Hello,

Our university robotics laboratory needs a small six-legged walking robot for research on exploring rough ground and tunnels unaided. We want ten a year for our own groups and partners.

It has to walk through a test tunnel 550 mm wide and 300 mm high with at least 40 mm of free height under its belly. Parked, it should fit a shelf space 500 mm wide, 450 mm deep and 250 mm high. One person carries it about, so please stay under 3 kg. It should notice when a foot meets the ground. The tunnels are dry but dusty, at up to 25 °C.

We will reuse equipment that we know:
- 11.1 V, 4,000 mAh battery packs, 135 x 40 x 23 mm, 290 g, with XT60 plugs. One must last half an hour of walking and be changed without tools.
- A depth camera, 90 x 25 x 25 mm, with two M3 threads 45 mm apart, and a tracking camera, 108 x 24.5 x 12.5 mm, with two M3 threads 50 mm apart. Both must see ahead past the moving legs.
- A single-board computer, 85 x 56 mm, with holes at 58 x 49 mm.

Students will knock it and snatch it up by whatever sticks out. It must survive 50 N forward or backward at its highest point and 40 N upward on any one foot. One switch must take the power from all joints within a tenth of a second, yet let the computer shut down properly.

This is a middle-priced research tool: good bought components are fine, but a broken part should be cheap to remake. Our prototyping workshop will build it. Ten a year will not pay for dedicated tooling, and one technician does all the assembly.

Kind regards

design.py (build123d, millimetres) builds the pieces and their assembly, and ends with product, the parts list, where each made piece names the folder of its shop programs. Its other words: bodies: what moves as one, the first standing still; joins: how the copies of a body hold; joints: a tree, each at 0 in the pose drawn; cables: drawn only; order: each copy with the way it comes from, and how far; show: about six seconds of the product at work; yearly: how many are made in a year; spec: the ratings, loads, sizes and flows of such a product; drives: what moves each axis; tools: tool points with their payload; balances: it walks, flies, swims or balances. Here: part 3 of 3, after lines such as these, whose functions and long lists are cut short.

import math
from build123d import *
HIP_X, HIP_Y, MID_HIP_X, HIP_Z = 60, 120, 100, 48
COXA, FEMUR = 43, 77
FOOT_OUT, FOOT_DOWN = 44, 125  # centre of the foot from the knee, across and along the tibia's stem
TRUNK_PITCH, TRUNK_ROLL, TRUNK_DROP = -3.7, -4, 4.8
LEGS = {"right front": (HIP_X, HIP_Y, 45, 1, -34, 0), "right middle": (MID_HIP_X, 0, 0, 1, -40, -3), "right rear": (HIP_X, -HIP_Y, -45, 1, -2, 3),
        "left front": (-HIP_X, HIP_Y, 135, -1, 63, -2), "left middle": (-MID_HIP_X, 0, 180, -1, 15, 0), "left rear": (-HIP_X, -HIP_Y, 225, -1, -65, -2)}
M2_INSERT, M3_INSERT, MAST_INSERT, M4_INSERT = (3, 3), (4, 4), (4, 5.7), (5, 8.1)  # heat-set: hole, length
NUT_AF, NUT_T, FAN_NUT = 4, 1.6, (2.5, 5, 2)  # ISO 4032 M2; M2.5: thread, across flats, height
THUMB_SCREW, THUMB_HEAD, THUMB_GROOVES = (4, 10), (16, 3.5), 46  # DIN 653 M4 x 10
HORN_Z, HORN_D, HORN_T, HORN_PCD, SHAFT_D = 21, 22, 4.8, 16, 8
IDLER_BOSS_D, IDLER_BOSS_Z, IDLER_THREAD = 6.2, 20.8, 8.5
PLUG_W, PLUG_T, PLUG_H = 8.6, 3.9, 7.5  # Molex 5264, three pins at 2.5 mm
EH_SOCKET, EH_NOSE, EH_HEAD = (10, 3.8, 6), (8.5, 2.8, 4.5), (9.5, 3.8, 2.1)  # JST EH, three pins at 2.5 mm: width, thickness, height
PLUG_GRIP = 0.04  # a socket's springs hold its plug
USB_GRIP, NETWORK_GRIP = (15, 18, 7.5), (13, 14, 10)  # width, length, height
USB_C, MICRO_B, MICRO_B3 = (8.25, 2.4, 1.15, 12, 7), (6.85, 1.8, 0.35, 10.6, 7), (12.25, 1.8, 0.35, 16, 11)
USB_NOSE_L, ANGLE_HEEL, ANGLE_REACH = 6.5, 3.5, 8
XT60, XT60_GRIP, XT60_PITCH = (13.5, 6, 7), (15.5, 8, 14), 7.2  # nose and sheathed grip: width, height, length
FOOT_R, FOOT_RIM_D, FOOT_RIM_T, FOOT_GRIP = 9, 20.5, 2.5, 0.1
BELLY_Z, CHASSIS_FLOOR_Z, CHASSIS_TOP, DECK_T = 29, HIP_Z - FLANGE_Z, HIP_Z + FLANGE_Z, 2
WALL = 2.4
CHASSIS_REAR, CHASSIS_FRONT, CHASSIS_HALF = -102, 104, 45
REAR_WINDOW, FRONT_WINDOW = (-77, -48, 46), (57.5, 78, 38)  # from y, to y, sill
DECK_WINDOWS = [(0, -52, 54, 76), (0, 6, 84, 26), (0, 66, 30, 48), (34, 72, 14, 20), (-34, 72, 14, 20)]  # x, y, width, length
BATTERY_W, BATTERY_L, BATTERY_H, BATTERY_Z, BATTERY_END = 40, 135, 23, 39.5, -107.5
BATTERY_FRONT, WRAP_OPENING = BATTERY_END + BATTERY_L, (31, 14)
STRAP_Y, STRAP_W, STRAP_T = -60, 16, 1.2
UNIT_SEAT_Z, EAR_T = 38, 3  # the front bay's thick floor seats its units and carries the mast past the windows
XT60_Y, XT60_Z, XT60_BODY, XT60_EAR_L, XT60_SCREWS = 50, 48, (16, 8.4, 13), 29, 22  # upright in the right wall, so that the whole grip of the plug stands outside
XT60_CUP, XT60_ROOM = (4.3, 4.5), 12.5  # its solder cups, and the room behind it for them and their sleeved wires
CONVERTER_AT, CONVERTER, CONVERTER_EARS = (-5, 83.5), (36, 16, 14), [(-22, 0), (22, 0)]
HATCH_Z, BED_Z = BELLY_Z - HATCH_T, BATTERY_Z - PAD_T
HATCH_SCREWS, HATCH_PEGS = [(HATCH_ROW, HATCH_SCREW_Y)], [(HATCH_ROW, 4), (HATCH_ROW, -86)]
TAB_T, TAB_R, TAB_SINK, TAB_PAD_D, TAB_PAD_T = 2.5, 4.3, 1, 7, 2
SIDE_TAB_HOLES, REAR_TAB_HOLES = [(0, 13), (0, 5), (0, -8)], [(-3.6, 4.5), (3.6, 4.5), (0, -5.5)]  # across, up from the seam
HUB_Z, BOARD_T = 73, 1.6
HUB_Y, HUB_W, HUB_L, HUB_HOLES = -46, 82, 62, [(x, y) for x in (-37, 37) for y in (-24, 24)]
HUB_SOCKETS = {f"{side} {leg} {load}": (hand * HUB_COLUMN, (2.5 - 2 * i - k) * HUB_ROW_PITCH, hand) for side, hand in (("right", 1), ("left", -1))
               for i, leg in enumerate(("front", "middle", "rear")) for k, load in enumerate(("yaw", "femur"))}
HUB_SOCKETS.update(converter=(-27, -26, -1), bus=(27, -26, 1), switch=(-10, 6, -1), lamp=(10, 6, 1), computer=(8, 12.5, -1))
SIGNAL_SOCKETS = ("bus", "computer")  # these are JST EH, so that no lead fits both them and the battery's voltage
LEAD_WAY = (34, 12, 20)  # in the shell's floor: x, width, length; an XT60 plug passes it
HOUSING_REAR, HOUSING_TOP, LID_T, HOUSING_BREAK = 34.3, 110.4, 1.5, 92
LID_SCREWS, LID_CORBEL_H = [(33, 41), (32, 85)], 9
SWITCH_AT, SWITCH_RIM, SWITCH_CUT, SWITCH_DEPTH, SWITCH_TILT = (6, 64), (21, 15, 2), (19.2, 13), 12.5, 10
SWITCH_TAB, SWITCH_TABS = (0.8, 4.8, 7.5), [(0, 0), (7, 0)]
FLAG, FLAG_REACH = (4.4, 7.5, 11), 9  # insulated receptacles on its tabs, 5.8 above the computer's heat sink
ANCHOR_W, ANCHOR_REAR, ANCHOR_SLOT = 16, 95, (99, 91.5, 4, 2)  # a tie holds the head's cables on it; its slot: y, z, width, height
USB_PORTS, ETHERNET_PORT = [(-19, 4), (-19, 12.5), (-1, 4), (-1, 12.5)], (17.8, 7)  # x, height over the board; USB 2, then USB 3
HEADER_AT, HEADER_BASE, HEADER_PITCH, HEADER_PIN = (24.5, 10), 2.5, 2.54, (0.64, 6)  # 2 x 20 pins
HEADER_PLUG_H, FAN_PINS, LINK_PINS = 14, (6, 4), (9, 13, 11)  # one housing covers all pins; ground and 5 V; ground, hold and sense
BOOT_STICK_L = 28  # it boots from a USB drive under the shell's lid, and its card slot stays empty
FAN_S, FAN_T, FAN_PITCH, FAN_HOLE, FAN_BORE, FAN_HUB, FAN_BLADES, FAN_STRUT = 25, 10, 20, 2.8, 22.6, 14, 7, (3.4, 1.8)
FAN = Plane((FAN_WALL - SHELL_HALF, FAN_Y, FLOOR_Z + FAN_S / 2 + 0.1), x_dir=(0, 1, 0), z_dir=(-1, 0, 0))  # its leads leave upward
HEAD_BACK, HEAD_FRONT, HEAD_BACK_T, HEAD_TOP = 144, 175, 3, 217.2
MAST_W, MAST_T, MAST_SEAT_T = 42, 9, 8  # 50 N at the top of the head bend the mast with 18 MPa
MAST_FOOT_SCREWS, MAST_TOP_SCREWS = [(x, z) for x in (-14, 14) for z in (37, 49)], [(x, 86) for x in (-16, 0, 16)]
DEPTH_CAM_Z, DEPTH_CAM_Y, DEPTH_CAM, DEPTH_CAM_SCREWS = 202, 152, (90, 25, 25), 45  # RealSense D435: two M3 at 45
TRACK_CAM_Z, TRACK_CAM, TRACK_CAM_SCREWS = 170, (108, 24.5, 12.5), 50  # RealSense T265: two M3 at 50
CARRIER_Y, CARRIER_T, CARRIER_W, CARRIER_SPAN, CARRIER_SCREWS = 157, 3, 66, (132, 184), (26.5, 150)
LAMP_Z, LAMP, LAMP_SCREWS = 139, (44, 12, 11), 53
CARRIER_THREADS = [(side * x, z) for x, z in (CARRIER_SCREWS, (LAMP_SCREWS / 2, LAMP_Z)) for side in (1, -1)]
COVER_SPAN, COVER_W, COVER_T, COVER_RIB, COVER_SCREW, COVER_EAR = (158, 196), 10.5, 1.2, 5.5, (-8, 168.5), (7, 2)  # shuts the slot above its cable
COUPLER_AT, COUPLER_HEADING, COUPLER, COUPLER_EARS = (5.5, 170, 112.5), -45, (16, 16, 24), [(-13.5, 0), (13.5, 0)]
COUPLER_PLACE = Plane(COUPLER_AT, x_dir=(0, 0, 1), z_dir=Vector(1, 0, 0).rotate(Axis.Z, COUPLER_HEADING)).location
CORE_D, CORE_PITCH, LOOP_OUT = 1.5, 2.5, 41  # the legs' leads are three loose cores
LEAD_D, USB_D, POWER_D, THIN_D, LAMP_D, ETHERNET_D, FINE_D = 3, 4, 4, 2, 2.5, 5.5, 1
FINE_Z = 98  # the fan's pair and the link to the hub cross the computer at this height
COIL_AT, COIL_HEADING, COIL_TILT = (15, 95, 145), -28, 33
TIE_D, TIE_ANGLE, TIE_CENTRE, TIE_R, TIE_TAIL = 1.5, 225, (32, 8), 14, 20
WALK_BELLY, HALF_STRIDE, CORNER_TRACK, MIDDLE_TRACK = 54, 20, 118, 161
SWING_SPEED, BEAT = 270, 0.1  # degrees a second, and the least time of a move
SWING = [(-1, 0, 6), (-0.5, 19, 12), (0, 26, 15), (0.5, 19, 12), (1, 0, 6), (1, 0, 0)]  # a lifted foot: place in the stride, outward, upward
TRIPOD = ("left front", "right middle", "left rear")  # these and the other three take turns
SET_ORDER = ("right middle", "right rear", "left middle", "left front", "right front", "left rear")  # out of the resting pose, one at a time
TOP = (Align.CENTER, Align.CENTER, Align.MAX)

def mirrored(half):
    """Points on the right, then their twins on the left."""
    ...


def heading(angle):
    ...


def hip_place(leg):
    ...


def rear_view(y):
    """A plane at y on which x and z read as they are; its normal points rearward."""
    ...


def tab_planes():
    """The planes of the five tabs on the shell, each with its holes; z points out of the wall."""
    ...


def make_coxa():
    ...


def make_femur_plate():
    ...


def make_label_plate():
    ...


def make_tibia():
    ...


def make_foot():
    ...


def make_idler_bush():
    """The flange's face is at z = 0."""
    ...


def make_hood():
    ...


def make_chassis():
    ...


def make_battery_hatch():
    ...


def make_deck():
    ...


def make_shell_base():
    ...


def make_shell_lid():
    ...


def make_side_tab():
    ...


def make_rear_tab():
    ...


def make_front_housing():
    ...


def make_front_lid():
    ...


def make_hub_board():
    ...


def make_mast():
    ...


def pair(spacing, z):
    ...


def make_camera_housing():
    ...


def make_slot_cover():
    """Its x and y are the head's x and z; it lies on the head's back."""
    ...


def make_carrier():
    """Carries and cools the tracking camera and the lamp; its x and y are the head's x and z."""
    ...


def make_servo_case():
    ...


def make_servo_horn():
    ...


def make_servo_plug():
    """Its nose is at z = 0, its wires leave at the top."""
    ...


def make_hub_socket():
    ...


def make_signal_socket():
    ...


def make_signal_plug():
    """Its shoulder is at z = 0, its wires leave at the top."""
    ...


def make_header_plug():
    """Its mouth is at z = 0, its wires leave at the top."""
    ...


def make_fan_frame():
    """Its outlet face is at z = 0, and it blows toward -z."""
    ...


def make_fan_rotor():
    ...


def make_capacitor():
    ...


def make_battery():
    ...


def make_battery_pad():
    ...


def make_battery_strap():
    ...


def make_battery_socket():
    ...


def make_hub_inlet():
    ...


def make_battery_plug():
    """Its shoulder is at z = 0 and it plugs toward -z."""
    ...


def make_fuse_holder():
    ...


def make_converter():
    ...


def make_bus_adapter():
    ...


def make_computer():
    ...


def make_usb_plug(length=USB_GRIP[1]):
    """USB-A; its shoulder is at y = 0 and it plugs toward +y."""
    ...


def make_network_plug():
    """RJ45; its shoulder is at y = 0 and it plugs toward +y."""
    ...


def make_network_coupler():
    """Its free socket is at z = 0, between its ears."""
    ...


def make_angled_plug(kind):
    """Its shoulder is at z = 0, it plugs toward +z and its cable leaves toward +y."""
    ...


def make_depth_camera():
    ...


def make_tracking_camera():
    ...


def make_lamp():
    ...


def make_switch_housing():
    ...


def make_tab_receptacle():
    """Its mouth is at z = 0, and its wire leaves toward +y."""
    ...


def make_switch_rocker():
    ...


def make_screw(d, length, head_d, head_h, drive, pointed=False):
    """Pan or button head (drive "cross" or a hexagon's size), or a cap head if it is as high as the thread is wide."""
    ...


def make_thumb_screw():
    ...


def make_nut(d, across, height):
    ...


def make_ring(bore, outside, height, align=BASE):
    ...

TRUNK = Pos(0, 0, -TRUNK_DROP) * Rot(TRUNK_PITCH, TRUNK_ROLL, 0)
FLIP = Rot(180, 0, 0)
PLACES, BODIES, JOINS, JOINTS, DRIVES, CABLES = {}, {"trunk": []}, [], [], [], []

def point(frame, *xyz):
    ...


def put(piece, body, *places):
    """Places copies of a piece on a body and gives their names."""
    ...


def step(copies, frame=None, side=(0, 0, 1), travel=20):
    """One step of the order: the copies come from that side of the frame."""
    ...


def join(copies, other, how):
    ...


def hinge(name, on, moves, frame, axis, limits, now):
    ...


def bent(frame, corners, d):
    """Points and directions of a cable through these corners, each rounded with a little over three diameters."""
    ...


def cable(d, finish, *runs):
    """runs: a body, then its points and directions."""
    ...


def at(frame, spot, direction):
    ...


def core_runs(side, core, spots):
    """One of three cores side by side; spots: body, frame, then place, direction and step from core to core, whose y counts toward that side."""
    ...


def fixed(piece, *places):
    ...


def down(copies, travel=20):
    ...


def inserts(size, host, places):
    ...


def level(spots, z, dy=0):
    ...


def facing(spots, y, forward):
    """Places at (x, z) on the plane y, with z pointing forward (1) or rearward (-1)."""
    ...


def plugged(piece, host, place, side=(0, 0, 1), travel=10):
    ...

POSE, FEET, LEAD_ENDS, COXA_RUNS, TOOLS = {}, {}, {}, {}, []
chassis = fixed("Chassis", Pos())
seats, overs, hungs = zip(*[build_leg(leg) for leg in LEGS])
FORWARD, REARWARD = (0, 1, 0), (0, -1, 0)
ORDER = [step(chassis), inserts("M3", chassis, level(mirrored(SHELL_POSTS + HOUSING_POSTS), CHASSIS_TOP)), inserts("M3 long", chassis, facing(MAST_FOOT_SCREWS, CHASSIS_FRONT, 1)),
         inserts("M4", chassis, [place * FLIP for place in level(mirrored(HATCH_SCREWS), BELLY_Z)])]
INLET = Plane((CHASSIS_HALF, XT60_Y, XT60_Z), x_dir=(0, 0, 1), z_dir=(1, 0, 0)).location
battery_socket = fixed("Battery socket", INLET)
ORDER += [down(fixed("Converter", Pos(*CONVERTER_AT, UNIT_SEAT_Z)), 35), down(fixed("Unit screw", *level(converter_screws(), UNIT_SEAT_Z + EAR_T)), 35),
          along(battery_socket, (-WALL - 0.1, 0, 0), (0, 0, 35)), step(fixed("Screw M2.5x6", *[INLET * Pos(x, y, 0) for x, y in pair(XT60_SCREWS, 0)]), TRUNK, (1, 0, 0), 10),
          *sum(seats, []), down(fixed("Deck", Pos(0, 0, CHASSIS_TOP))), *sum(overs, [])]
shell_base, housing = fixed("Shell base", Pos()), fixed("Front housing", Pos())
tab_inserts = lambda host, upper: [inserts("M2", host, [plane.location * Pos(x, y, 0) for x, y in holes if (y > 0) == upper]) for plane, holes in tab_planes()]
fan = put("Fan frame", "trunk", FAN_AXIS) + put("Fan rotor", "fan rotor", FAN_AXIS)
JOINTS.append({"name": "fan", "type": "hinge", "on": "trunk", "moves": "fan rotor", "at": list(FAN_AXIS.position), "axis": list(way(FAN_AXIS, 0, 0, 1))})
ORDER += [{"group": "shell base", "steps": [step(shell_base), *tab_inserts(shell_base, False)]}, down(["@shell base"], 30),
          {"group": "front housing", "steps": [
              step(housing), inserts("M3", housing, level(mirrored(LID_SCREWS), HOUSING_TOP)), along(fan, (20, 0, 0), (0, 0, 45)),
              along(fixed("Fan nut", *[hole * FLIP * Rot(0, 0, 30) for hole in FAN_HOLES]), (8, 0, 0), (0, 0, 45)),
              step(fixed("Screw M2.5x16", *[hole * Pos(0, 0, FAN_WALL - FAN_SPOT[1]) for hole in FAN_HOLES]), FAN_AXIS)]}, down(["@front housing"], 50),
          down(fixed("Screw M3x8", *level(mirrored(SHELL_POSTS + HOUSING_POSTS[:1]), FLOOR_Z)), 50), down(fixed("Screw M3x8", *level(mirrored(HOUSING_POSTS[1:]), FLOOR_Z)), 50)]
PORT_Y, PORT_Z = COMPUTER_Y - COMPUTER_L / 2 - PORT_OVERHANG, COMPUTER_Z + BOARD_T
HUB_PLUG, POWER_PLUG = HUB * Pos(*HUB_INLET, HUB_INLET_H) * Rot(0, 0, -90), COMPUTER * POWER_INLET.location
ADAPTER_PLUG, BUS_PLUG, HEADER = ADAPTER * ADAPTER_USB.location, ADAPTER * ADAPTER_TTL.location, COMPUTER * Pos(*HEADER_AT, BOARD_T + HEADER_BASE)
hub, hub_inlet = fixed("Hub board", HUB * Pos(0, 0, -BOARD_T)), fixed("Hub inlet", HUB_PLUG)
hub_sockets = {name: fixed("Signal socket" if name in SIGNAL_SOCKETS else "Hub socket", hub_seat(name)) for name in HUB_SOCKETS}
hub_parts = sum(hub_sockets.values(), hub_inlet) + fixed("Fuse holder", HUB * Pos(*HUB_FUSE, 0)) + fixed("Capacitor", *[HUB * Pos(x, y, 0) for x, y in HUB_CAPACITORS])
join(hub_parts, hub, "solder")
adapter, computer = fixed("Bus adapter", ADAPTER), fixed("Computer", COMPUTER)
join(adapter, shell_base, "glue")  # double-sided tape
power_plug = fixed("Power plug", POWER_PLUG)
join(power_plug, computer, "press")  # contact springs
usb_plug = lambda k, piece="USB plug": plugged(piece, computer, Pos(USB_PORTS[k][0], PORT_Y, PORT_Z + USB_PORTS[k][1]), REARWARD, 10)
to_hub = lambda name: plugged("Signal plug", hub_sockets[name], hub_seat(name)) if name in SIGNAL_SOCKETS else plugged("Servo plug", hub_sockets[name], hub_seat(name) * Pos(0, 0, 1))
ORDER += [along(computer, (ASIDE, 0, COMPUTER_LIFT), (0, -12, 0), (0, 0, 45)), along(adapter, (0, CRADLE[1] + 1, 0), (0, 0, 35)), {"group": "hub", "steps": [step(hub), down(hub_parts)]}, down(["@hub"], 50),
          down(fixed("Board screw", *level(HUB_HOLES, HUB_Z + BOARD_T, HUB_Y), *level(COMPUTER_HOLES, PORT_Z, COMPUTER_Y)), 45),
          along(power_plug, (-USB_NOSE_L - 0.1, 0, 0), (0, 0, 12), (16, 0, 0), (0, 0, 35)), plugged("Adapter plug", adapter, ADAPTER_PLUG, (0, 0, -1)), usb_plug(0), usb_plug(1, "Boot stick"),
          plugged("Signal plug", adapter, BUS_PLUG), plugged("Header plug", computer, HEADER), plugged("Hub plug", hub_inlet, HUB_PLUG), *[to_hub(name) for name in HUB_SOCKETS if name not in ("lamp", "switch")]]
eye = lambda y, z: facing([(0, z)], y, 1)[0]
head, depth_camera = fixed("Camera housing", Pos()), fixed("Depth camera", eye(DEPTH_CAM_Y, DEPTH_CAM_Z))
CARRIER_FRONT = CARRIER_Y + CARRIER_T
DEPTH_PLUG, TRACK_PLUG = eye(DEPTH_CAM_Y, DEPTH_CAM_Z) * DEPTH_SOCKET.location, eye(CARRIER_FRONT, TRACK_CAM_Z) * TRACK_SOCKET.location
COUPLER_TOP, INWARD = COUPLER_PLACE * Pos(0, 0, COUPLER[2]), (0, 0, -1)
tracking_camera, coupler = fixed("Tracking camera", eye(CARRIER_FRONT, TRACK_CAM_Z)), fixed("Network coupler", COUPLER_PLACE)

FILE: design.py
ORDER += [{"group": "carrier", "steps": [
              step(fixed("Carrier", rear_view(CARRIER_FRONT).location)), step(tracking_camera + fixed("Lamp", eye(CARRIER_FRONT, LAMP_Z)), TRUNK, FORWARD),
              step(fixed("Screw M3x6", *facing(pair(TRACK_CAM_SCREWS, TRACK_CAM_Z), CARRIER_Y, -1)), TRUNK, REARWARD),
              step(fixed("Screw M3x6", *facing(pair(LAMP_SCREWS, LAMP_Z), CARRIER_FRONT + EAR_T, 1)), TRUNK, FORWARD)]},
          {"group": "depth camera", "steps": [step(depth_camera), plugged("Camera plug", depth_camera, DEPTH_PLUG, INWARD)]},
          {"group": "head", "steps": [
              step(head), inserts("M3 long", head, facing(MAST_TOP_SCREWS, HEAD_BACK, -1)), step(["@depth camera"], TRUNK, FORWARD, 30),
              step(fixed("Camera washer", *facing(pair(DEPTH_CAM_SCREWS, DEPTH_CAM_Z), HEAD_BACK, -1)), TRUNK, REARWARD),
              step(fixed("Screw M3x12", *facing(pair(DEPTH_CAM_SCREWS, DEPTH_CAM_Z), HEAD_BACK - 1, -1)), TRUNK, REARWARD),
              step(fixed("Slot cover", rear_view(HEAD_BACK).location), TRUNK, REARWARD), step(fixed("Unit screw", *facing([COVER_SCREW], HEAD_BACK - COVER_EAR[1], -1)), TRUNK, REARWARD),
              step(["@carrier"], TRUNK, FORWARD, 30), step(fixed("Screw M3x16", *facing(mirrored([CARRIER_SCREWS]), HEAD_BACK, -1)), TRUNK, REARWARD, 25),
              plugged("Tracking plug", tracking_camera, TRACK_PLUG, INWARD, 14),
              step(coupler, TRUNK * COUPLER_PLACE, INWARD, 45), step(fixed("Unit screw", *[COUPLER_PLACE * Pos(x, y, 0) * FLIP for x, y in COUPLER_EARS]), TRUNK * COUPLER_PLACE, INWARD),
              plugged("Network plug", coupler, COUPLER_TOP * Rot(0, 0, 90) * Rot(-90, 0, 0), REARWARD, 35),
              step(fixed("Mast", Pos()), TRUNK, REARWARD), step(fixed("Screw M3x16", *facing(MAST_TOP_SCREWS, HEAD_BACK - MAST_T, -1)), TRUNK, REARWARD, 20)]}]

# front legs; then the head, whose cables are plugged in while both lids are off
legs = lambda front: [s for leg, hung in zip(LEGS, hungs) if ("front" in leg) == front for s in hung]
ORDER += [*legs(True), step(["@head"], TRUNK, FORWARD, 80), step(fixed("Screw M3x16", *facing(MAST_FOOT_SCREWS, CHASSIS_FRONT + MAST_T, 1)), TRUNK, FORWARD, 20), usb_plug(2), usb_plug(3),
          plugged("Network plug", computer, Pos(ETHERNET_PORT[0], PORT_Y, PORT_Z + ETHERNET_PORT[1]), REARWARD, 14), to_hub("lamp")]

# lids and the other legs
front_lid, shell_lid = fixed("Front lid", Pos(0, 0, HOUSING_TOP)), fixed("Shell lid", Pos())
SWITCH = Pos(*SWITCH_AT, HOUSING_TOP + LID_T) * Rot(0, 0, 90)
FLAGS = [SWITCH * Pos(x, y, -SWITCH_DEPTH) for x, y in SWITCH_TABS]
ROCKER = TRUNK * SWITCH * Pos(0, 0, SWITCH_RIM[2] / 2)
switch = fixed("Switch housing", SWITCH) + put("Switch rocker", "rocker", ROCKER * Rot(0, SWITCH_TILT, 0))
join(switch[:1], front_lid, "snap")
hinge("main switch", "trunk", "rocker", ROCKER, (0, 1, 0), (-SWITCH_TILT, SWITCH_TILT), SWITCH_TILT)
JOINTS[-1]["holds_by"] = switch
ORDER += [{"group": "front lid", "steps": [step(front_lid), down(switch, 30), *[plugged("Tab receptacle", switch, flag, INWARD) for flag in FLAGS]]},
          down(["@front lid"], 30), down(fixed("Screw M3x6", *level(mirrored(LID_SCREWS), HOUSING_TOP + LID_T))), to_hub("switch"),
          {"group": "shell lid", "steps": [step(shell_lid), *tab_inserts(shell_lid, True)]}, down(["@shell lid"], 40)]
for plane, holes in tab_planes():
    tab = TRUNK * plane.location
    ORDER += [step(put("Rear tab" if holes is REAR_TAB_HOLES else "Side tab", "trunk", tab), tab, travel=8), step(put("Screw M2x6", "trunk", *[tab * Pos(x, y, TAB_T - TAB_SINK) for x, y in holes]), tab, travel=10)]
ORDER += legs(False)

# The battery is strapped to its hatch on the bench. With the robot on its side, a finger pushes the plug from the open bay out through the 28 mm chute;
# the pack follows straight in, and the plug, which hangs on its lead meanwhile, goes into the socket last.
hatch, battery = fixed("Battery hatch", Pos()), fixed("Battery", Pos(0, BATTERY_END, BATTERY_Z))
pad, strap = fixed("Battery pad", Pos(0, BATTERY_END + BATTERY_L / 2, BED_Z)), fixed("Battery strap", Pos(0, STRAP_Y, HATCH_Z))
join(pad, hatch, "glue")
join(strap, hatch, "tie")
join(strap, battery, "tie")  # drawn tight and closed by its hooks, which lie under the hatch
ORDER += [{"group": "battery", "steps": [step(hatch), down(pad), down(battery), {"put": strap, "in_place": "threaded"}]}, step(["@battery"], TRUNK, (0, 0, -1), 40),
          step(fixed("Thumb screw", *[place * FLIP for place in level(mirrored(HATCH_SCREWS), HATCH_Z)]), TRUNK, (0, 0, -1), 12), plugged("Battery plug", battery_socket, INLET, travel=12)]

# ---------------------------------------------------------------- wiring
# Battery rail, 11.1 V, 30 A: battery with its 30 A protection board, XT60 in the right wall, XT60 on the hub, 30 A fuse; 4 mm2 wire.
#   Walking takes 4 to 8 A. All 18 servos stalled (8 ohm, 1.4 A each) take 25 A, with converter and lamp 27 A.
#   The servos report the voltage, and the computer warns and shuts down when it is low; the protection board cuts off when the battery is flat. 44 Wh last half an hour at 65 W.
# Servo rail, 11.1 V, 25 A: a P-channel transistor on the hub, which the main switch turns on with 6 mA. Off, or with its lead broken, it cuts every drive within 20 ms.
#   The rail rises by 1 V a millisecond, so that the hub's and the servos' capacitors charge with under 6 A.
# Each leg: two three-core leads (ground, supply, data; 0.5 mm2), each with its own fuse on the hub and the servos' 3 A plugs:
#   yaw servo, 1.4 A at stall, 2 A fuse; lift and knee servos, 2.8 A at stall, 3 A fuse.
#   Motor, driver and position potentiometer are inside each servo; there are no brakes.
# Bus: computer, USB, bus adapter, a three-core lead with JST EH at both ends, hub; 1 Mbit/s.
# 5 V rail, 3 A: battery rail, a second transistor, 3 A fuse, converter, the computer's USB-C inlet. Its two USB 3 ports feed and read the cameras, its header the fan (0.12 A).
#   The main switch turns it on too. The computer reads the switch on GPIO 17 and holds its own supply by GPIO 27: switched off, it shuts down and then lets go,
#   as it does when its watchdog resets it. After that the hub draws only leakage from the battery.
# Lamp, 11.1 V, 0.2 A: red and black pair from the servo rail, 0.5 A fuse. The pale cable brings Ethernet to the coupler in the neck.
RED, SOOT, PALE = "#d0242c PVC", "black PVC", "#c4c1b8 PVC"
COIL = TRUNK * Pos(COIL_AT) * Rot(0, 0, COIL_HEADING) * Rot(0, COIL_TILT, 0)


def wire(d, finish, *corners):
    cable(d, finish, ("trunk", bent(TRUNK, corners, d)))


def turns(start, end, radii, heights):
    """Spare cable wound into the coil, from one angle to another."""
    count, onward = round(abs(end - start) / 45), math.copysign(90, end - start)
    mix = lambda ends, k: ends[0] + (ends[1] - ends[0]) * k / count
    return sum([at(COIL, heading(mix((start, end), k)) * mix(radii, k) + Vector(0, 0, mix(heights, k)), heading(mix((start, end), k) + onward)) for k in range(count + 1)], [])


def hub_pin(name, pin=0, z=None):
    """On top of a plug on the hub, or at z above it; pins: ground (-1), supply (0), data (1)."""
    x, y, side = HUB_SOCKETS[name]
    top = EH_SOCKET[2] + EH_HEAD[2] if name in SIGNAL_SOCKETS else 1 + PLUG_H
    return Vector(x + side * pin * CORE_PITCH, HUB_Y + y, z or HUB_Z + BOARD_T + top)


def header_pin(number, z=None):
    """On top of the computer's header plug, or at z above it."""
    spot = point(HEADER, (0.5 - number % 2) * HEADER_PITCH, (9.5 - (number - 1) // 2) * HEADER_PITCH, HEADER_PLUG_H)
    return Vector(spot.X, spot.Y, z or spot.Z)


usb = lambda k, y=PORT_Y - USB_GRIP[1]: (USB_PORTS[k][0], y, PORT_Z + USB_PORTS[k][1])
ethernet = lambda y: (ETHERNET_PORT[0], y, PORT_Z + ETHERNET_PORT[1])
tail = lambda place, kind, out=0: point(place, 0, ANGLE_REACH + out, ANGLE_HEEL - kind[4])  # where an angled plug's cable leaves
# each leg lead's corners between its hole in the wall and its socket, on the right side
LEG_WAYS = {"front yaw": [(15.5, 81, 88), (15.5, 8, 94), (23, -8, 94)], "front femur": [(18.8, 79.5, 87), (18.8, 24, 93), (28, -6, 100)], "middle yaw": [(44, -4, 106)], "middle femur": [(50, -12, 88), (41, -40, 98)],
            "rear yaw": [(31, -82, 98), (35, -72, 105)], "rear femur": [(26, -85, 82), (32, -76, 93)]}
for name, ends in LEAD_ENDS.items():
    leg, load = name.rsplit(" ", 1)
    side = LEGS[leg][3]
    corners = [*ends, *[Vector(side * x, y, z) for x, y, z in LEG_WAYS[name.split(" ", 1)[1]]]]
    if load == "yaw":
        wire(LEAD_D, SOOT, *corners, hub_pin(name, 0, corners[-1].Z), hub_pin(name))
        continue
    for core in (-1, 0, 1):
        spread = [c + Vector(side * (k >= len(ends)), 0, 1) * (core * CORE_D) for k, c in enumerate(corners)]
        cable(CORE_D, SOOT, ("trunk", bent(TRUNK, [hub_pin(name, core), hub_pin(name, core, spread[-1].Z), *reversed(spread)], CORE_D)), *core_runs(-side, core, COXA_RUNS[leg]))
for pole, finish in ((1, RED), (-1, SOOT)):
    shift, pin, cup = 1.3 * pole, min(pole, 0), XT60_Z + pole * XT60_PITCH / 2
    grip, lane = CHASSIS_HALF + XT60_GRIP[2], FRONT_WINDOW[1] - 2.5
    wire(POWER_D, finish, (-8, BATTERY_FRONT, cup + 4), (-8, 64, cup + 2), (50, lane, cup - 2), (grip + 13, lane, cup - 3), (grip + 13, XT60_Y, cup), (grip, XT60_Y, cup))  # the battery's own lead, 140 long
    riser, inlet = (LEAD_WAY[0], DECK_WINDOWS[1][1] + 3 * pole), point(HUB_PLUG, pole * XT60_PITCH / 2, 0, XT60_GRIP[2])
    solder = Vector(CHASSIS_HALF - XT60_BODY[2] - XT60_CUP[1] / 2, XT60_Y - XT60_CUP[0] / 2, cup)  # each wire is soldered across its open cup, and sleeved
    wire(POWER_D, finish, solder, solder - Vector(0, 14, 0), (*riser, cup), (*riser, 122 + 2.5 * pole), (LEAD_WAY[0] - 4, -40, 122 + 2.5 * pole), (inlet.X, inlet.Y, 122 + 2.5 * pole), inlet)
    wire(THIN_D, finish, (CONVERTER_AT[0] - CONVERTER[0] / 2, 87, 47 + shift), (-30, 87, 47 + shift), (-39, 76, 47 + shift), (-LEAD_WAY[0], 6 + shift, 47 + shift), (-LEAD_WAY[0], 6 + shift, 112 + shift),
         hub_pin("converter", pin, 112 + shift), hub_pin("converter", pin))
    flag = point(FLAGS[pole > 0], 0, FLAG_REACH, FLAG[0] / 2 - FLAG[2])
    wire(THIN_D, finish, flag, (-11.5 - shift, flag.Y, flag.Z), (-11.5 - shift, 24, 96), (-12.5 - shift, -24, 99), hub_pin("switch", pole, 99), hub_pin("switch", pole))
    outlet = point(FAN.location, pole * FINE_D / 2, -FAN_S / 2, FINE_D / 2)
    wire(FINE_D, finish, outlet, (outlet.X, outlet.Y, FINE_Z), (-15, 78 + pole * 0.7, FINE_Z - 1), (14, 78 + pole * 0.7, FINE_Z - 1), header_pin(FAN_PINS[pole > 0], FINE_Z - 1), header_pin(FAN_PINS[pole > 0]))
    lane = 25 + shift
    cable(LAMP_D, finish, ("trunk", bent(TRUNK, [hub_pin("lamp", pin), hub_pin("lamp", pin, 110), (9 + shift, -8, 110), (lane, 14, 106), (lane, 77, 107), (8 + shift, 94, 99), (8 + shift, 110, 98), (lane - 26, 104, 145)], LAMP_D)
                           + turns(125, -625, (21.5 - pole, 23.5 - pole), (8 + pole, 17 + pole))
                           + bent(TRUNK, [(46.5, 119.5, 151 - shift), (49 + pole, 132, 144 - shift), (42 + shift, 141.5, 154), (39 + shift, 167 + shift, 153), (20, 167 + shift, 152), (14, 167 + shift, LAMP_Z + LAMP[1] / 2)], LAMP_D)))
wire(LEAD_D, SOOT, (CONVERTER_AT[0] - CONVERTER[0] / 2, CONVERTER_AT[1] - 4, 48), tail(POWER_PLUG, USB_C, 21), tail(POWER_PLUG, USB_C))
wire(LEAD_D, SOOT, usb(0), usb(0, -36), (-20, -56, 98), tail(ADAPTER_PLUG, MICRO_B, 14), tail(ADAPTER_PLUG, MICRO_B))
wire(LEAD_D, SOOT, point(BUS_PLUG, 0, 0, EH_HEAD[2]), point(BUS_PLUG, 0, 0, 10), hub_pin("bus", 0, BUS_PLUG.position.Z), hub_pin("bus"))
for pin, number in zip((-1, 0, 1), LINK_PINS):
    high = FINE_Z + 1.1 * pin
    wire(FINE_D, SOOT, header_pin(number), header_pin(number, high), (10, 48, high), hub_pin("computer", pin, high), hub_pin("computer", pin))
cable(USB_D, SOOT, ("trunk", bent(TRUNK, [usb(3), usb(3, -33.2), (-1, -33.2, 115), (-14, -2, 114), (-22.5, 27, 103), (-22.5, 77, 103), (-8.2, 93, 98.2), (-8.2, 106, 98.2), (-17, 134, 101), (-9, 125, 148)], USB_D)
                    + turns(200, 1100, (32, 30), (5, 14)) + at(TRUNK, (24, 116, 135), (-0.9, 0.4, -0.1))
                    + bent(TRUNK, [(2, 134, 143), (0, 151, 160), (0, 151, 178.5), (-47.9, 153, 178.5), tail(DEPTH_PLUG, USB_C)], USB_D)))
cable(USB_D, SOOT, ("trunk", bent(TRUNK, [tail(TRACK_PLUG, MICRO_B3), tail(TRACK_PLUG, MICRO_B3, 20), (-30, 138, 140), (-26, 116, 120), (-26, 92, 126)], USB_D) + turns(300, 1080, (42, 38), (-1, 7))
                    + bent(TRUNK, [(52, 106, 123), (36, 129, 122), (-4, 133, 99), (-4, 106, 98.2), (-4, 92, 98.2), (-17.5, 76, 103), (-17.5, 28, 103), (-8, 0, 119), (-1, -38, 120), usb(2, -38), usb(2)], USB_D)))
cable(ETHERNET_D, PALE, ("trunk", bent(TRUNK, [ethernet(PORT_Y - NETWORK_GRIP[1]), ethernet(-34), (17.8, -34, 119), (17.8, 4, 119), (19, 30, 102), (19, 77, 102), (1.5, 93, 99), (1.5, 108, 99), (2, 131, 106), (-33, 121, 141), (-31, 117, 158)], ETHERNET_D)
                         + at(TRUNK, (-8, 102, 182), (1, -0.2, 0)) + at(TRUNK, (47, 105, 155), (0.55, 0.3, -0.8)) + at(TRUNK, (52, 123, 128), (-0.3, 0.6, -0.75)) + at(TRUNK * COUPLER_TOP, (0, 0, NETWORK_GRIP[1]), INWARD)))
wire(TIE_D, "black nylon", *[(x, ANCHOR_SLOT[0], ANCHOR_SLOT[1] + z) for x, z in ((0, 0), (13, 0), (13, 11.6), (-13, 11.6), (-13, 0), (0, 0))])
TIE = COIL * Rot(0, 0, TIE_ANGLE) * Pos(TIE_CENTRE[0], 0, TIE_CENTRE[1]) * Rot(90, 0, 0)  # a cable tie round the coil, with its tail
cable(TIE_D, "black nylon", ("trunk", sum([at(TIE, heading(a) * (TIE_R + (390 - a) / 180), heading(a - 90)) for a in range(390, 0, -60)], [])
                              + at(TIE, heading(30) * (TIE_R + 2) + heading(-62) * TIE_TAIL, heading(-62))))


# ---------------------------------------------------------------- show
def leg_angles(leg, trunk, foot):
    """Yaw, lean and knee that put the centre of a foot on a point, with the trunk so placed."""
    spot = point((trunk * hip_place(leg) * Pos(0, 0, HIP_Z)).inverse(), *foot)
    out, shin = math.hypot(spot.X, spot.Y) - COXA, math.hypot(FOOT_OUT, FOOT_DOWN)
    span = math.hypot(out, spot.Z)
    corner = lambda a, b, opposite: math.acos((a * a + b * b - opposite * opposite) / (2 * a * b))
    angles = math.atan2(spot.Y, spot.X), math.atan2(out, spot.Z) - corner(FEMUR, span, shin), corner(FEMUR, shin, span) - math.atan2(FOOT_OUT, FOOT_DOWN)
    return [math.degrees(angle) for angle in angles]


def leg_move(leg, angles):
    return {f"{leg} {axis}": round(value - drawn, 1) for axis, value, drawn in zip(("yaw", "lift", "knee"), angles, POSE[leg])}


def paced(moves):
    """Gives each move the time that its longest turn needs."""
    now, show = {}, []
    for move in moves:
        turn = max(abs(value - now.get(name, 0)) for name, value in move.items())
        show.append({"move": move, "seconds": round(max(BEAT, turn / SWING_SPEED), 2), "steady": True})
        now.update(move)
    return show


def risen(share):
    """The trunk on its way from rest (0) to walking height, where it is level (1)."""
    return Pos(0, 0, share * (WALK_BELLY - BELLY_Z + TRUNK_DROP) - TRUNK_DROP) * Rot(TRUNK_PITCH * (1 - share), TRUNK_ROLL * (1 - share), 0)


def tread(leg, phase, outward=0, upward=0):
    """A foot at the front (1), middle (0) or rear (-1) of its stride."""
    _, y, _, hand = LEGS[leg][:4]
    return Vector(hand * ((CORNER_TRACK if y else MIDDLE_TRACK) + outward), y + phase * HALF_STRIDE, FOOT_R + upward)


def feet_to(feet, trunk=risen(1)):
    return {name: value for leg, foot in feet.items() for name, value in leg_move(leg, leg_angles(leg, trunk, foot)).items()}


def set_down(leg, start):
    """One leg is lifted from there and set at the start of the walk, while five carry."""
    phase, (_, outward, upward), hover = -1 if leg in TRIPOD else 1, SWING[1], SWING[0][2]
    return [feet_to({leg: foot}) for foot in (start + Vector(0, 0, hover), tread(leg, phase, outward, upward), tread(leg, phase, 0, hover), tread(leg, phase))]


def stride(tripod):
    """Three feet swing forward, and the other three carry the trunk on by a stride."""
    return [feet_to({leg: tread(leg, *swing) if (leg in TRIPOD) == tripod else tread(leg, -swing[0]) for leg in LEGS}) for swing in SWING]


SHOW = paced([*[feet_to(FEET, risen(k / 5)) for k in range(1, 6)], *[move for leg in SET_ORDER for move in set_down(leg, FEET[leg])],
              *[move for tripod in (True, False, True, False) for move in stride(tripod)], feet_to({"right front": tread("right front", 1, 0, SWING[0][2])}),
              *[leg_move("right front", angles) for angles in ((-10, 10, 100), (10, 65, 115))], *set_down("right front", tread("right front", 1, 70, 30))])

if __name__ == "__main__":
    copies = lambda piece, shape: [place * shape for place in PLACES[piece]]
    assembly = Compound(children=[
        *copies("Chassis", make_chassis()),  # Chassis
        *copies("Battery hatch", make_battery_hatch()),  # Battery hatch
        *copies("Deck", make_deck()),  # Deck
        *copies("Shell base", make_shell_base()),  # Shell base
        *copies("Shell lid", make_shell_lid()),  # Shell lid
        *copies("Side tab", make_side_tab()),  # Side tab
        *copies("Rear tab", make_rear_tab()),  # Rear tab
        *copies("Front housing", make_front_housing()),  # Front housing
        *copies("Front lid", make_front_lid()),  # Front lid
        *copies("Mast", make_mast()),  # Mast
        *copies("Camera housing", make_camera_housing()),  # Camera housing
        *copies("Slot cover", make_slot_cover()),  # Slot cover
        *copies("Carrier", make_carrier()),  # Carrier
        *copies("Hub board", make_hub_board()),  # Hub board
        *copies("Hood", make_hood()),  # Hood
        *copies("Coxa", make_coxa()),  # Coxa
        *copies("Femur plate", make_femur_plate()),  # Femur plate
        *copies("Label plate", make_label_plate()),  # Label plate
        *copies("Tibia", make_tibia()),  # Tibia
        *copies("Idler bush", make_idler_bush()),  # Idler bush
        *copies("Foot", make_foot()),  # Foot
        *copies("Servo case", make_servo_case()),  # Servo case
        *copies("Servo horn", make_servo_horn()),  # Servo horn
        *copies("Servo plug", make_servo_plug()),  # Servo plug
        *copies("Hub socket", make_hub_socket()),  # Hub socket
        *copies("Signal socket", make_signal_socket()),  # Signal socket
        *copies("Signal plug", make_signal_plug()),  # Signal plug
        *copies("Hub inlet", make_hub_inlet()),  # Hub inlet
        *copies("Hub plug", make_battery_plug()),  # Hub plug
        *copies("Capacitor", make_capacitor()),  # Capacitor
        *copies("Battery", make_battery()),  # Battery
        *copies("Battery pad", make_battery_pad()),  # Battery pad
        *copies("Battery strap", make_battery_strap()),  # Battery strap
        *copies("Battery socket", make_battery_socket()),  # Battery socket
        *copies("Battery plug", make_battery_plug()),  # Battery plug
        *copies("Fuse holder", make_fuse_holder()),  # Fuse holder
        *copies("Converter", make_converter()),  # Converter
        *copies("Bus adapter", make_bus_adapter()),  # Bus adapter
        *copies("Computer", make_computer()),  # Computer
        *copies("Header plug", make_header_plug()),  # Header plug
        *copies("Fan frame", make_fan_frame()),  # Fan frame
        *copies("Fan rotor", make_fan_rotor()),  # Fan rotor
        *copies("USB plug", make_usb_plug()),  # USB plug
        *copies("Network plug", make_network_plug()),  # Network plug
        *copies("Network coupler", make_network_coupler()),  # Network coupler
        *copies("Boot stick", make_usb_plug(BOOT_STICK_L)),  # Boot stick
        *copies("Camera plug", make_angled_plug(USB_C)),  # Camera plug
        *copies("Tracking plug", make_angled_plug(MICRO_B3)),  # Tracking plug
        *copies("Adapter plug", make_angled_plug(MICRO_B)),  # Adapter plug
        *copies("Power plug", make_angled_plug(USB_C)),  # Power plug
        *copies("Depth camera", make_depth_camera()),  # Depth camera
        *copies("Tracking camera", make_tracking_camera()),  # Tracking camera
        *copies("Lamp", make_lamp()),  # Lamp
        *copies("Switch housing", make_switch_housing()),  # Switch housing
        *copies("Switch rocker", make_switch_rocker()),  # Switch rocker
        *copies("Tab receptacle", make_tab_receptacle()),  # Tab receptacle
        *copies("Screw M2x6", make_screw(2, 6, 4, 1.6, "cross")),  # Screw M2x6
        *copies("Screw M2x8", make_screw(2, 8, 4, 1.6, "cross")),  # Screw M2x8
        *copies("Screw M2x10", make_screw(2, 10, 4, 1.6, "cross")),  # Screw M2x10
        *copies("Screw M2.5x6", make_screw(2.5, 6, 5, 2.1, "cross")),  # Screw M2.5x6
        *copies("Screw M2.5x16", make_screw(2.5, 16, 5, 2.1, "cross")),  # Screw M2.5x16
        *copies("Screw M3x6", make_screw(3, 6, 5.5, 3, 2.5)),  # Screw M3x6
        *copies("Screw M3x8", make_screw(3, 8, 5.5, 3, 2.5)),  # Screw M3x8
        *copies("Screw M3x12", make_screw(3, 12, 5.5, 3, 2.5)),  # Screw M3x12
        *copies("Screw M3x16", make_screw(3, 16, 5.5, 3, 2.5)),  # Screw M3x16
        *copies("Idler screw", make_screw(3, 10, 5.5, 3, 2.5)),  # Idler screw
        *copies("Unit screw", make_screw(2.9, 9.5, 5.5, 2.4, "cross", True)),  # Unit screw
        *copies("Board screw", make_screw(2.2, 6.5, 4.2, 1.8, "cross", True)),  # Board screw
        *copies("Thumb screw", make_thumb_screw()),  # Thumb screw
        *copies("Flange nut", make_nut(2, NUT_AF, NUT_T)),  # Flange nut
        *copies("Fan nut", make_nut(*FAN_NUT)),  # Fan nut
        *copies("Thrust washer", make_ring(IDLER_BOSS_D - PLUG_GRIP, 12, 1.6)),  # Thrust washer
        *copies("Camera washer", make_ring(4.3, 12, 1)),  # Camera washer
        *copies("Insert M2", make_ring(2, *M2_INSERT, TOP)),  # Insert M2
        *copies("Insert M3", make_ring(3, *M3_INSERT, TOP)),  # Insert M3
        *copies("Insert M3 long", make_ring(3, *MAST_INSERT, TOP)),  # Insert M3 long
        *copies("Insert M4", make_ring(4, *M4_INSERT, TOP)),  # Insert M4
    ])

BLACK, GREY = "#1b1b1d plastic", "#92959b plastic"
SERVO = "Dynamixel AX-12A smart servo, 12 V, 1.5 N m, 254:1"
ROCKER_SWITCH = "snap-in main switch with rocker, 21 x 15, 1-pole, 6 A"
AXIAL_FAN = "axial fan 25 x 25 x 10, 5 V 0.6 W, 4 m3/h"
made = lambda name, material, finish: {name: {"folder": name.lower().replace(" ", "_"), "material": material, "finish": finish}}
unit = lambda name, material, finish, grams, **more: {"bought": name, "material": material, "finish": finish, "grams": grams, **more}
tapped = lambda d, pitch, spots, z0, z1: [{"male": False, "d": d, "pitch": pitch, "from": [x, y, z0], "to": [x, y, z1]} for x, y in spots]

product = {
    "name": "Six-legged walking robot",
    "yearly": 10,
    "pieces": {
        **made("Chassis", "PETG", BLACK), **made("Battery hatch", "PETG", BLACK), **made("Deck", "acetal (POM)", BLACK),
        **made("Shell base", "PETG", GREY), **made("Shell lid", "PETG", GREY), **made("Side tab", "PETG", BLACK), **made("Rear tab", "PETG", BLACK),
        **made("Front housing", "PETG", BLACK), **made("Front lid", "aluminium 5052-H32", "aluminium"),
        **made("Mast", "PETG", BLACK), **made("Camera housing", "PETG", BLACK), **made("Slot cover", "PETG", BLACK), **made("Hub board", "FR4", "green plastic"),
        "Carrier": {"folder": "carrier", "material": "aluminium 5052-H32", "finish": "aluminium", "threads": tapped(3, 0.5, CARRIER_THREADS, 0, CARRIER_T)},

        **made("Hood", "PETG", "#353538 plastic"), **made("Coxa", "PETG", BLACK), **made("Femur plate", "PETG", BLACK), **made("Label plate", "PETG", GREY),
        **made("Tibia", "PETG", BLACK), **made("Idler bush", "acetal (POM)", "white plastic"),
        "Foot": unit("rubber end cap 18 x 30", "rubber", "black rubber", 4),
        "Servo case": unit(SERVO, "PA6-GF30", "#141415 plastic", 52, threads=tapped(3, 0.5, [(0, 0)], -IDLER_BOSS_Z, IDLER_THREAD - IDLER_BOSS_Z)),
        "Servo horn": unit(SERVO, "PA6-GF30", "#141415 plastic", 3, threads=tapped(2, 0.4, [tuple(heading(90 * k) * HORN_PCD / 2)[:2] for k in range(4)], HORN_Z, HORN_Z - HORN_T)),
        "Servo plug": unit("Molex 5264 three-pin plug, 2.5 mm, 3 A", "PA6", "#e8e0cc plastic", 0.3),
        "Hub socket": unit("Molex 5267 three-pin socket, 2.5 mm, 3 A", "PA6", "#e8e0cc plastic", 0.4),
        "Signal socket": unit("JST EH three-pin socket B3B-EH-A, 2.5 mm", "PA6", "white plastic", 0.3),
        "Signal plug": unit("JST EH three-pin plug EHR-3, 2.5 mm", "PA6", "white plastic", 0.2),
        "Hub inlet": unit("XT60 socket for circuit boards, upright, 30 A, 60 A peak", "PA6", "yellow plastic", 4),
        "Hub plug": unit("XT60 plug with sheath, 30 A, 60 A peak", "PA6", "yellow plastic", 4),
        "Capacitor": unit("electrolytic capacitor 1000 uF 25 V, 10 x 16", "aluminium", "dark blue plastic", 2),
        "Battery": unit("lithium polymer battery 3S 11.1 V 4000 mAh, with 30 A protection board and thermistor", "PVC", "#1585d0 plastic", 290),
        "Battery pad": unit("self-adhesive foam pad 110 x 30 x 1.5", "foam", "black foam", 1),
        "Battery strap": unit("hook-and-loop strap 16 x 200", "fabric", "black fabric", 3, flexible=True),
        "Battery socket": unit("XT60 panel socket with tapped ears, 30 A, 60 A peak", "PA6", "#a8705c plastic", 6, threads=tapped(2.5, 0.45, pair(XT60_SCREWS, 0), -WALL, -WALL - EAR_T)),
        "Battery plug": unit("XT60 plug with sheath, 30 A, 60 A peak", "PA6", "#a8705c plastic", 4),
        "Fuse holder": unit("mini blade fuse holder for circuit boards, with 30 A fuse", "PA6", "black plastic", 3),
        "Converter": unit("step-down converter module 12 V to 5 V 3 A, with USB-C lead", "aluminium", "aluminium", 22),
        "Bus adapter": unit("U2D2 USB to servo bus adapter, 1 Mbit/s", "ABS", "dark grey plastic", 9),
        "Computer": unit("Raspberry Pi 4 Model B single-board computer, 5 V 5 W, with heat sink", "FR4", "#1d5c38 plastic", 50),
        "Header plug": unit("crimp housing 2 x 20, 2.54 mm, with five contacts", "PA6", "black plastic", 3),
        "Fan frame": unit(AXIAL_FAN, "pbt, glass-filled", "black plastic", 4.6),
        "Fan rotor": unit(AXIAL_FAN, "pbt, glass-filled, on a steel ring magnet", "dark grey plastic", 3.2),
        "Power plug": unit("angled USB-C plug, 3 A, moulded on its cable", "PVC", "black plastic", 3),
        "Boot stick": unit("USB flash drive, 64 GB", "ABS", "black plastic", 5),
        "Adapter plug": unit("angled micro USB plug, moulded on its cable", "PVC", "black plastic", 3),
        "USB plug": unit("USB-A plug, moulded on its cable", "PVC", "black plastic", 5),
        "Network plug": unit("RJ45 plug with boot", "PC", "#cfc8b8 plastic", 3),
        "Network coupler": unit("RJ45 panel coupler with two ears", "ABS", "#cfc8b8 plastic", 7),
        "Camera plug": unit("angled USB-C plug, moulded on its cable", "PVC", "black plastic", 3),
        "Tracking plug": unit("angled USB 3 Micro-B plug, moulded on its cable", "PVC", "black plastic", 4),
        "Depth camera": unit("RealSense D435 stereo depth camera, USB 5 V 2 W", "aluminium", "aluminium", 72, threads=tapped(3, 0.5, pair(DEPTH_CAM_SCREWS, 0), 0, 4)),
        "Tracking camera": unit("RealSense T265 fisheye tracking camera with inertial sensor, USB 5 V 1.5 W", "aluminium", "dark grey paint", 55, threads=tapped(3, 0.5, pair(TRACK_CAM_SCREWS, 0), 0, 4)),
        "Lamp": unit("LED light bar 12 V 2 W", "aluminium", "aluminium", 14),
        "Switch housing": unit(ROCKER_SWITCH, "pa66", "black plastic", 2.8),
        "Switch rocker": unit(ROCKER_SWITCH, "pa66", "black plastic", 0.9),
        "Tab receptacle": unit("insulated flag receptacle 4.8 x 0.8, crimped on its wire", "PA6", "red plastic", 0.7),
        "Screw M2x6": {"bought": "ISO7045 M2x6"}, "Screw M2x8": {"bought": "ISO7045 M2x8", "finish": "stainless steel"}, "Screw M2x10": {"bought": "ISO7045 M2x10"},
        "Screw M2.5x6": {"bought": "ISO7045 M2.5x6", "finish": "blackened steel"}, "Screw M2.5x16": {"bought": "ISO7045 M2.5x16", "finish": "blackened steel"}, "Fan nut": {"bought": "ISO4032 M2.5"},
        "Thumb screw": unit("knurled thumb screw M4 x 10, low, head 16 x 3.5", "stainless steel 303", "stainless steel", 6.1,
                            threads=[{"male": True, "d": THUMB_SCREW[0], "pitch": 0.7, "from": [0, 0, 0], "to": [0, 0, -THUMB_SCREW[1]]}]),
        "Screw M3x6": {"bought": "ISO4762 M3x6", "finish": "stainless steel"}, "Screw M3x8": {"bought": "ISO4762 M3x8"},
        "Screw M3x12": {"bought": "ISO4762 M3x12", "finish": "blackened steel"}, "Screw M3x16": {"bought": "ISO4762 M3x16", "finish": "stainless steel"}, "Idler screw": {"bought": "ISO4762 M3x10", "finish": "stainless steel"},
        "Unit screw": {"bought": "TAPPING 2.9x9.5"}, "Board screw": {"bought": "TAPPING 2.2x6.5"}, "Flange nut": {"bought": "ISO4032 M2"},
        "Thrust washer": unit("self-retaining nylon washer 6 x 12 x 1.6", "PA6", "white plastic", 0.15),
        "Camera washer": unit("large or penny washer ISO7093 M4, 12 x 1, zinc steel", "mild steel", "zinc steel", 0.77),
        "Insert M2": {"bought": "INSERT M2x3"}, "Insert M3": {"bought": "INSERT M3x4"}, "Insert M3 long": {"bought": "INSERT M3x5.7"}, "Insert M4": {"bought": "INSERT M4x8.1"},
    },
    "bodies": BODIES,
    "joins": JOINS,
    "joints": JOINTS,
    "drives": DRIVES,
    "tools": TOOLS,
    "balances": True,
    "cables": CABLES,
    "order": ORDER,
    "show": SHOW,
    "spec": {"grams": 2700, "volts": 11.1, "watts": 65, "run_hours": 0.5, "loads": [
        *[{"on": head[0], "newtons": 50, "way": [0, side, 0], "at": list(point(TRUNK, 0, HEAD_BACK + 10, HEAD_TOP))} for side in (1, -1)],  # a knock, or being snatched up by the head
        {"on": TOOLS[1]["on"], "newtons": 40, "way": [0, 0, 1], "at": TOOLS[1]["at"]},  # three times the lone foot of a tripod
        *[{"joint": f"right middle {axis}", "newton_metres": 1.5} for axis in ("yaw", "lift", "knee")]]},
}
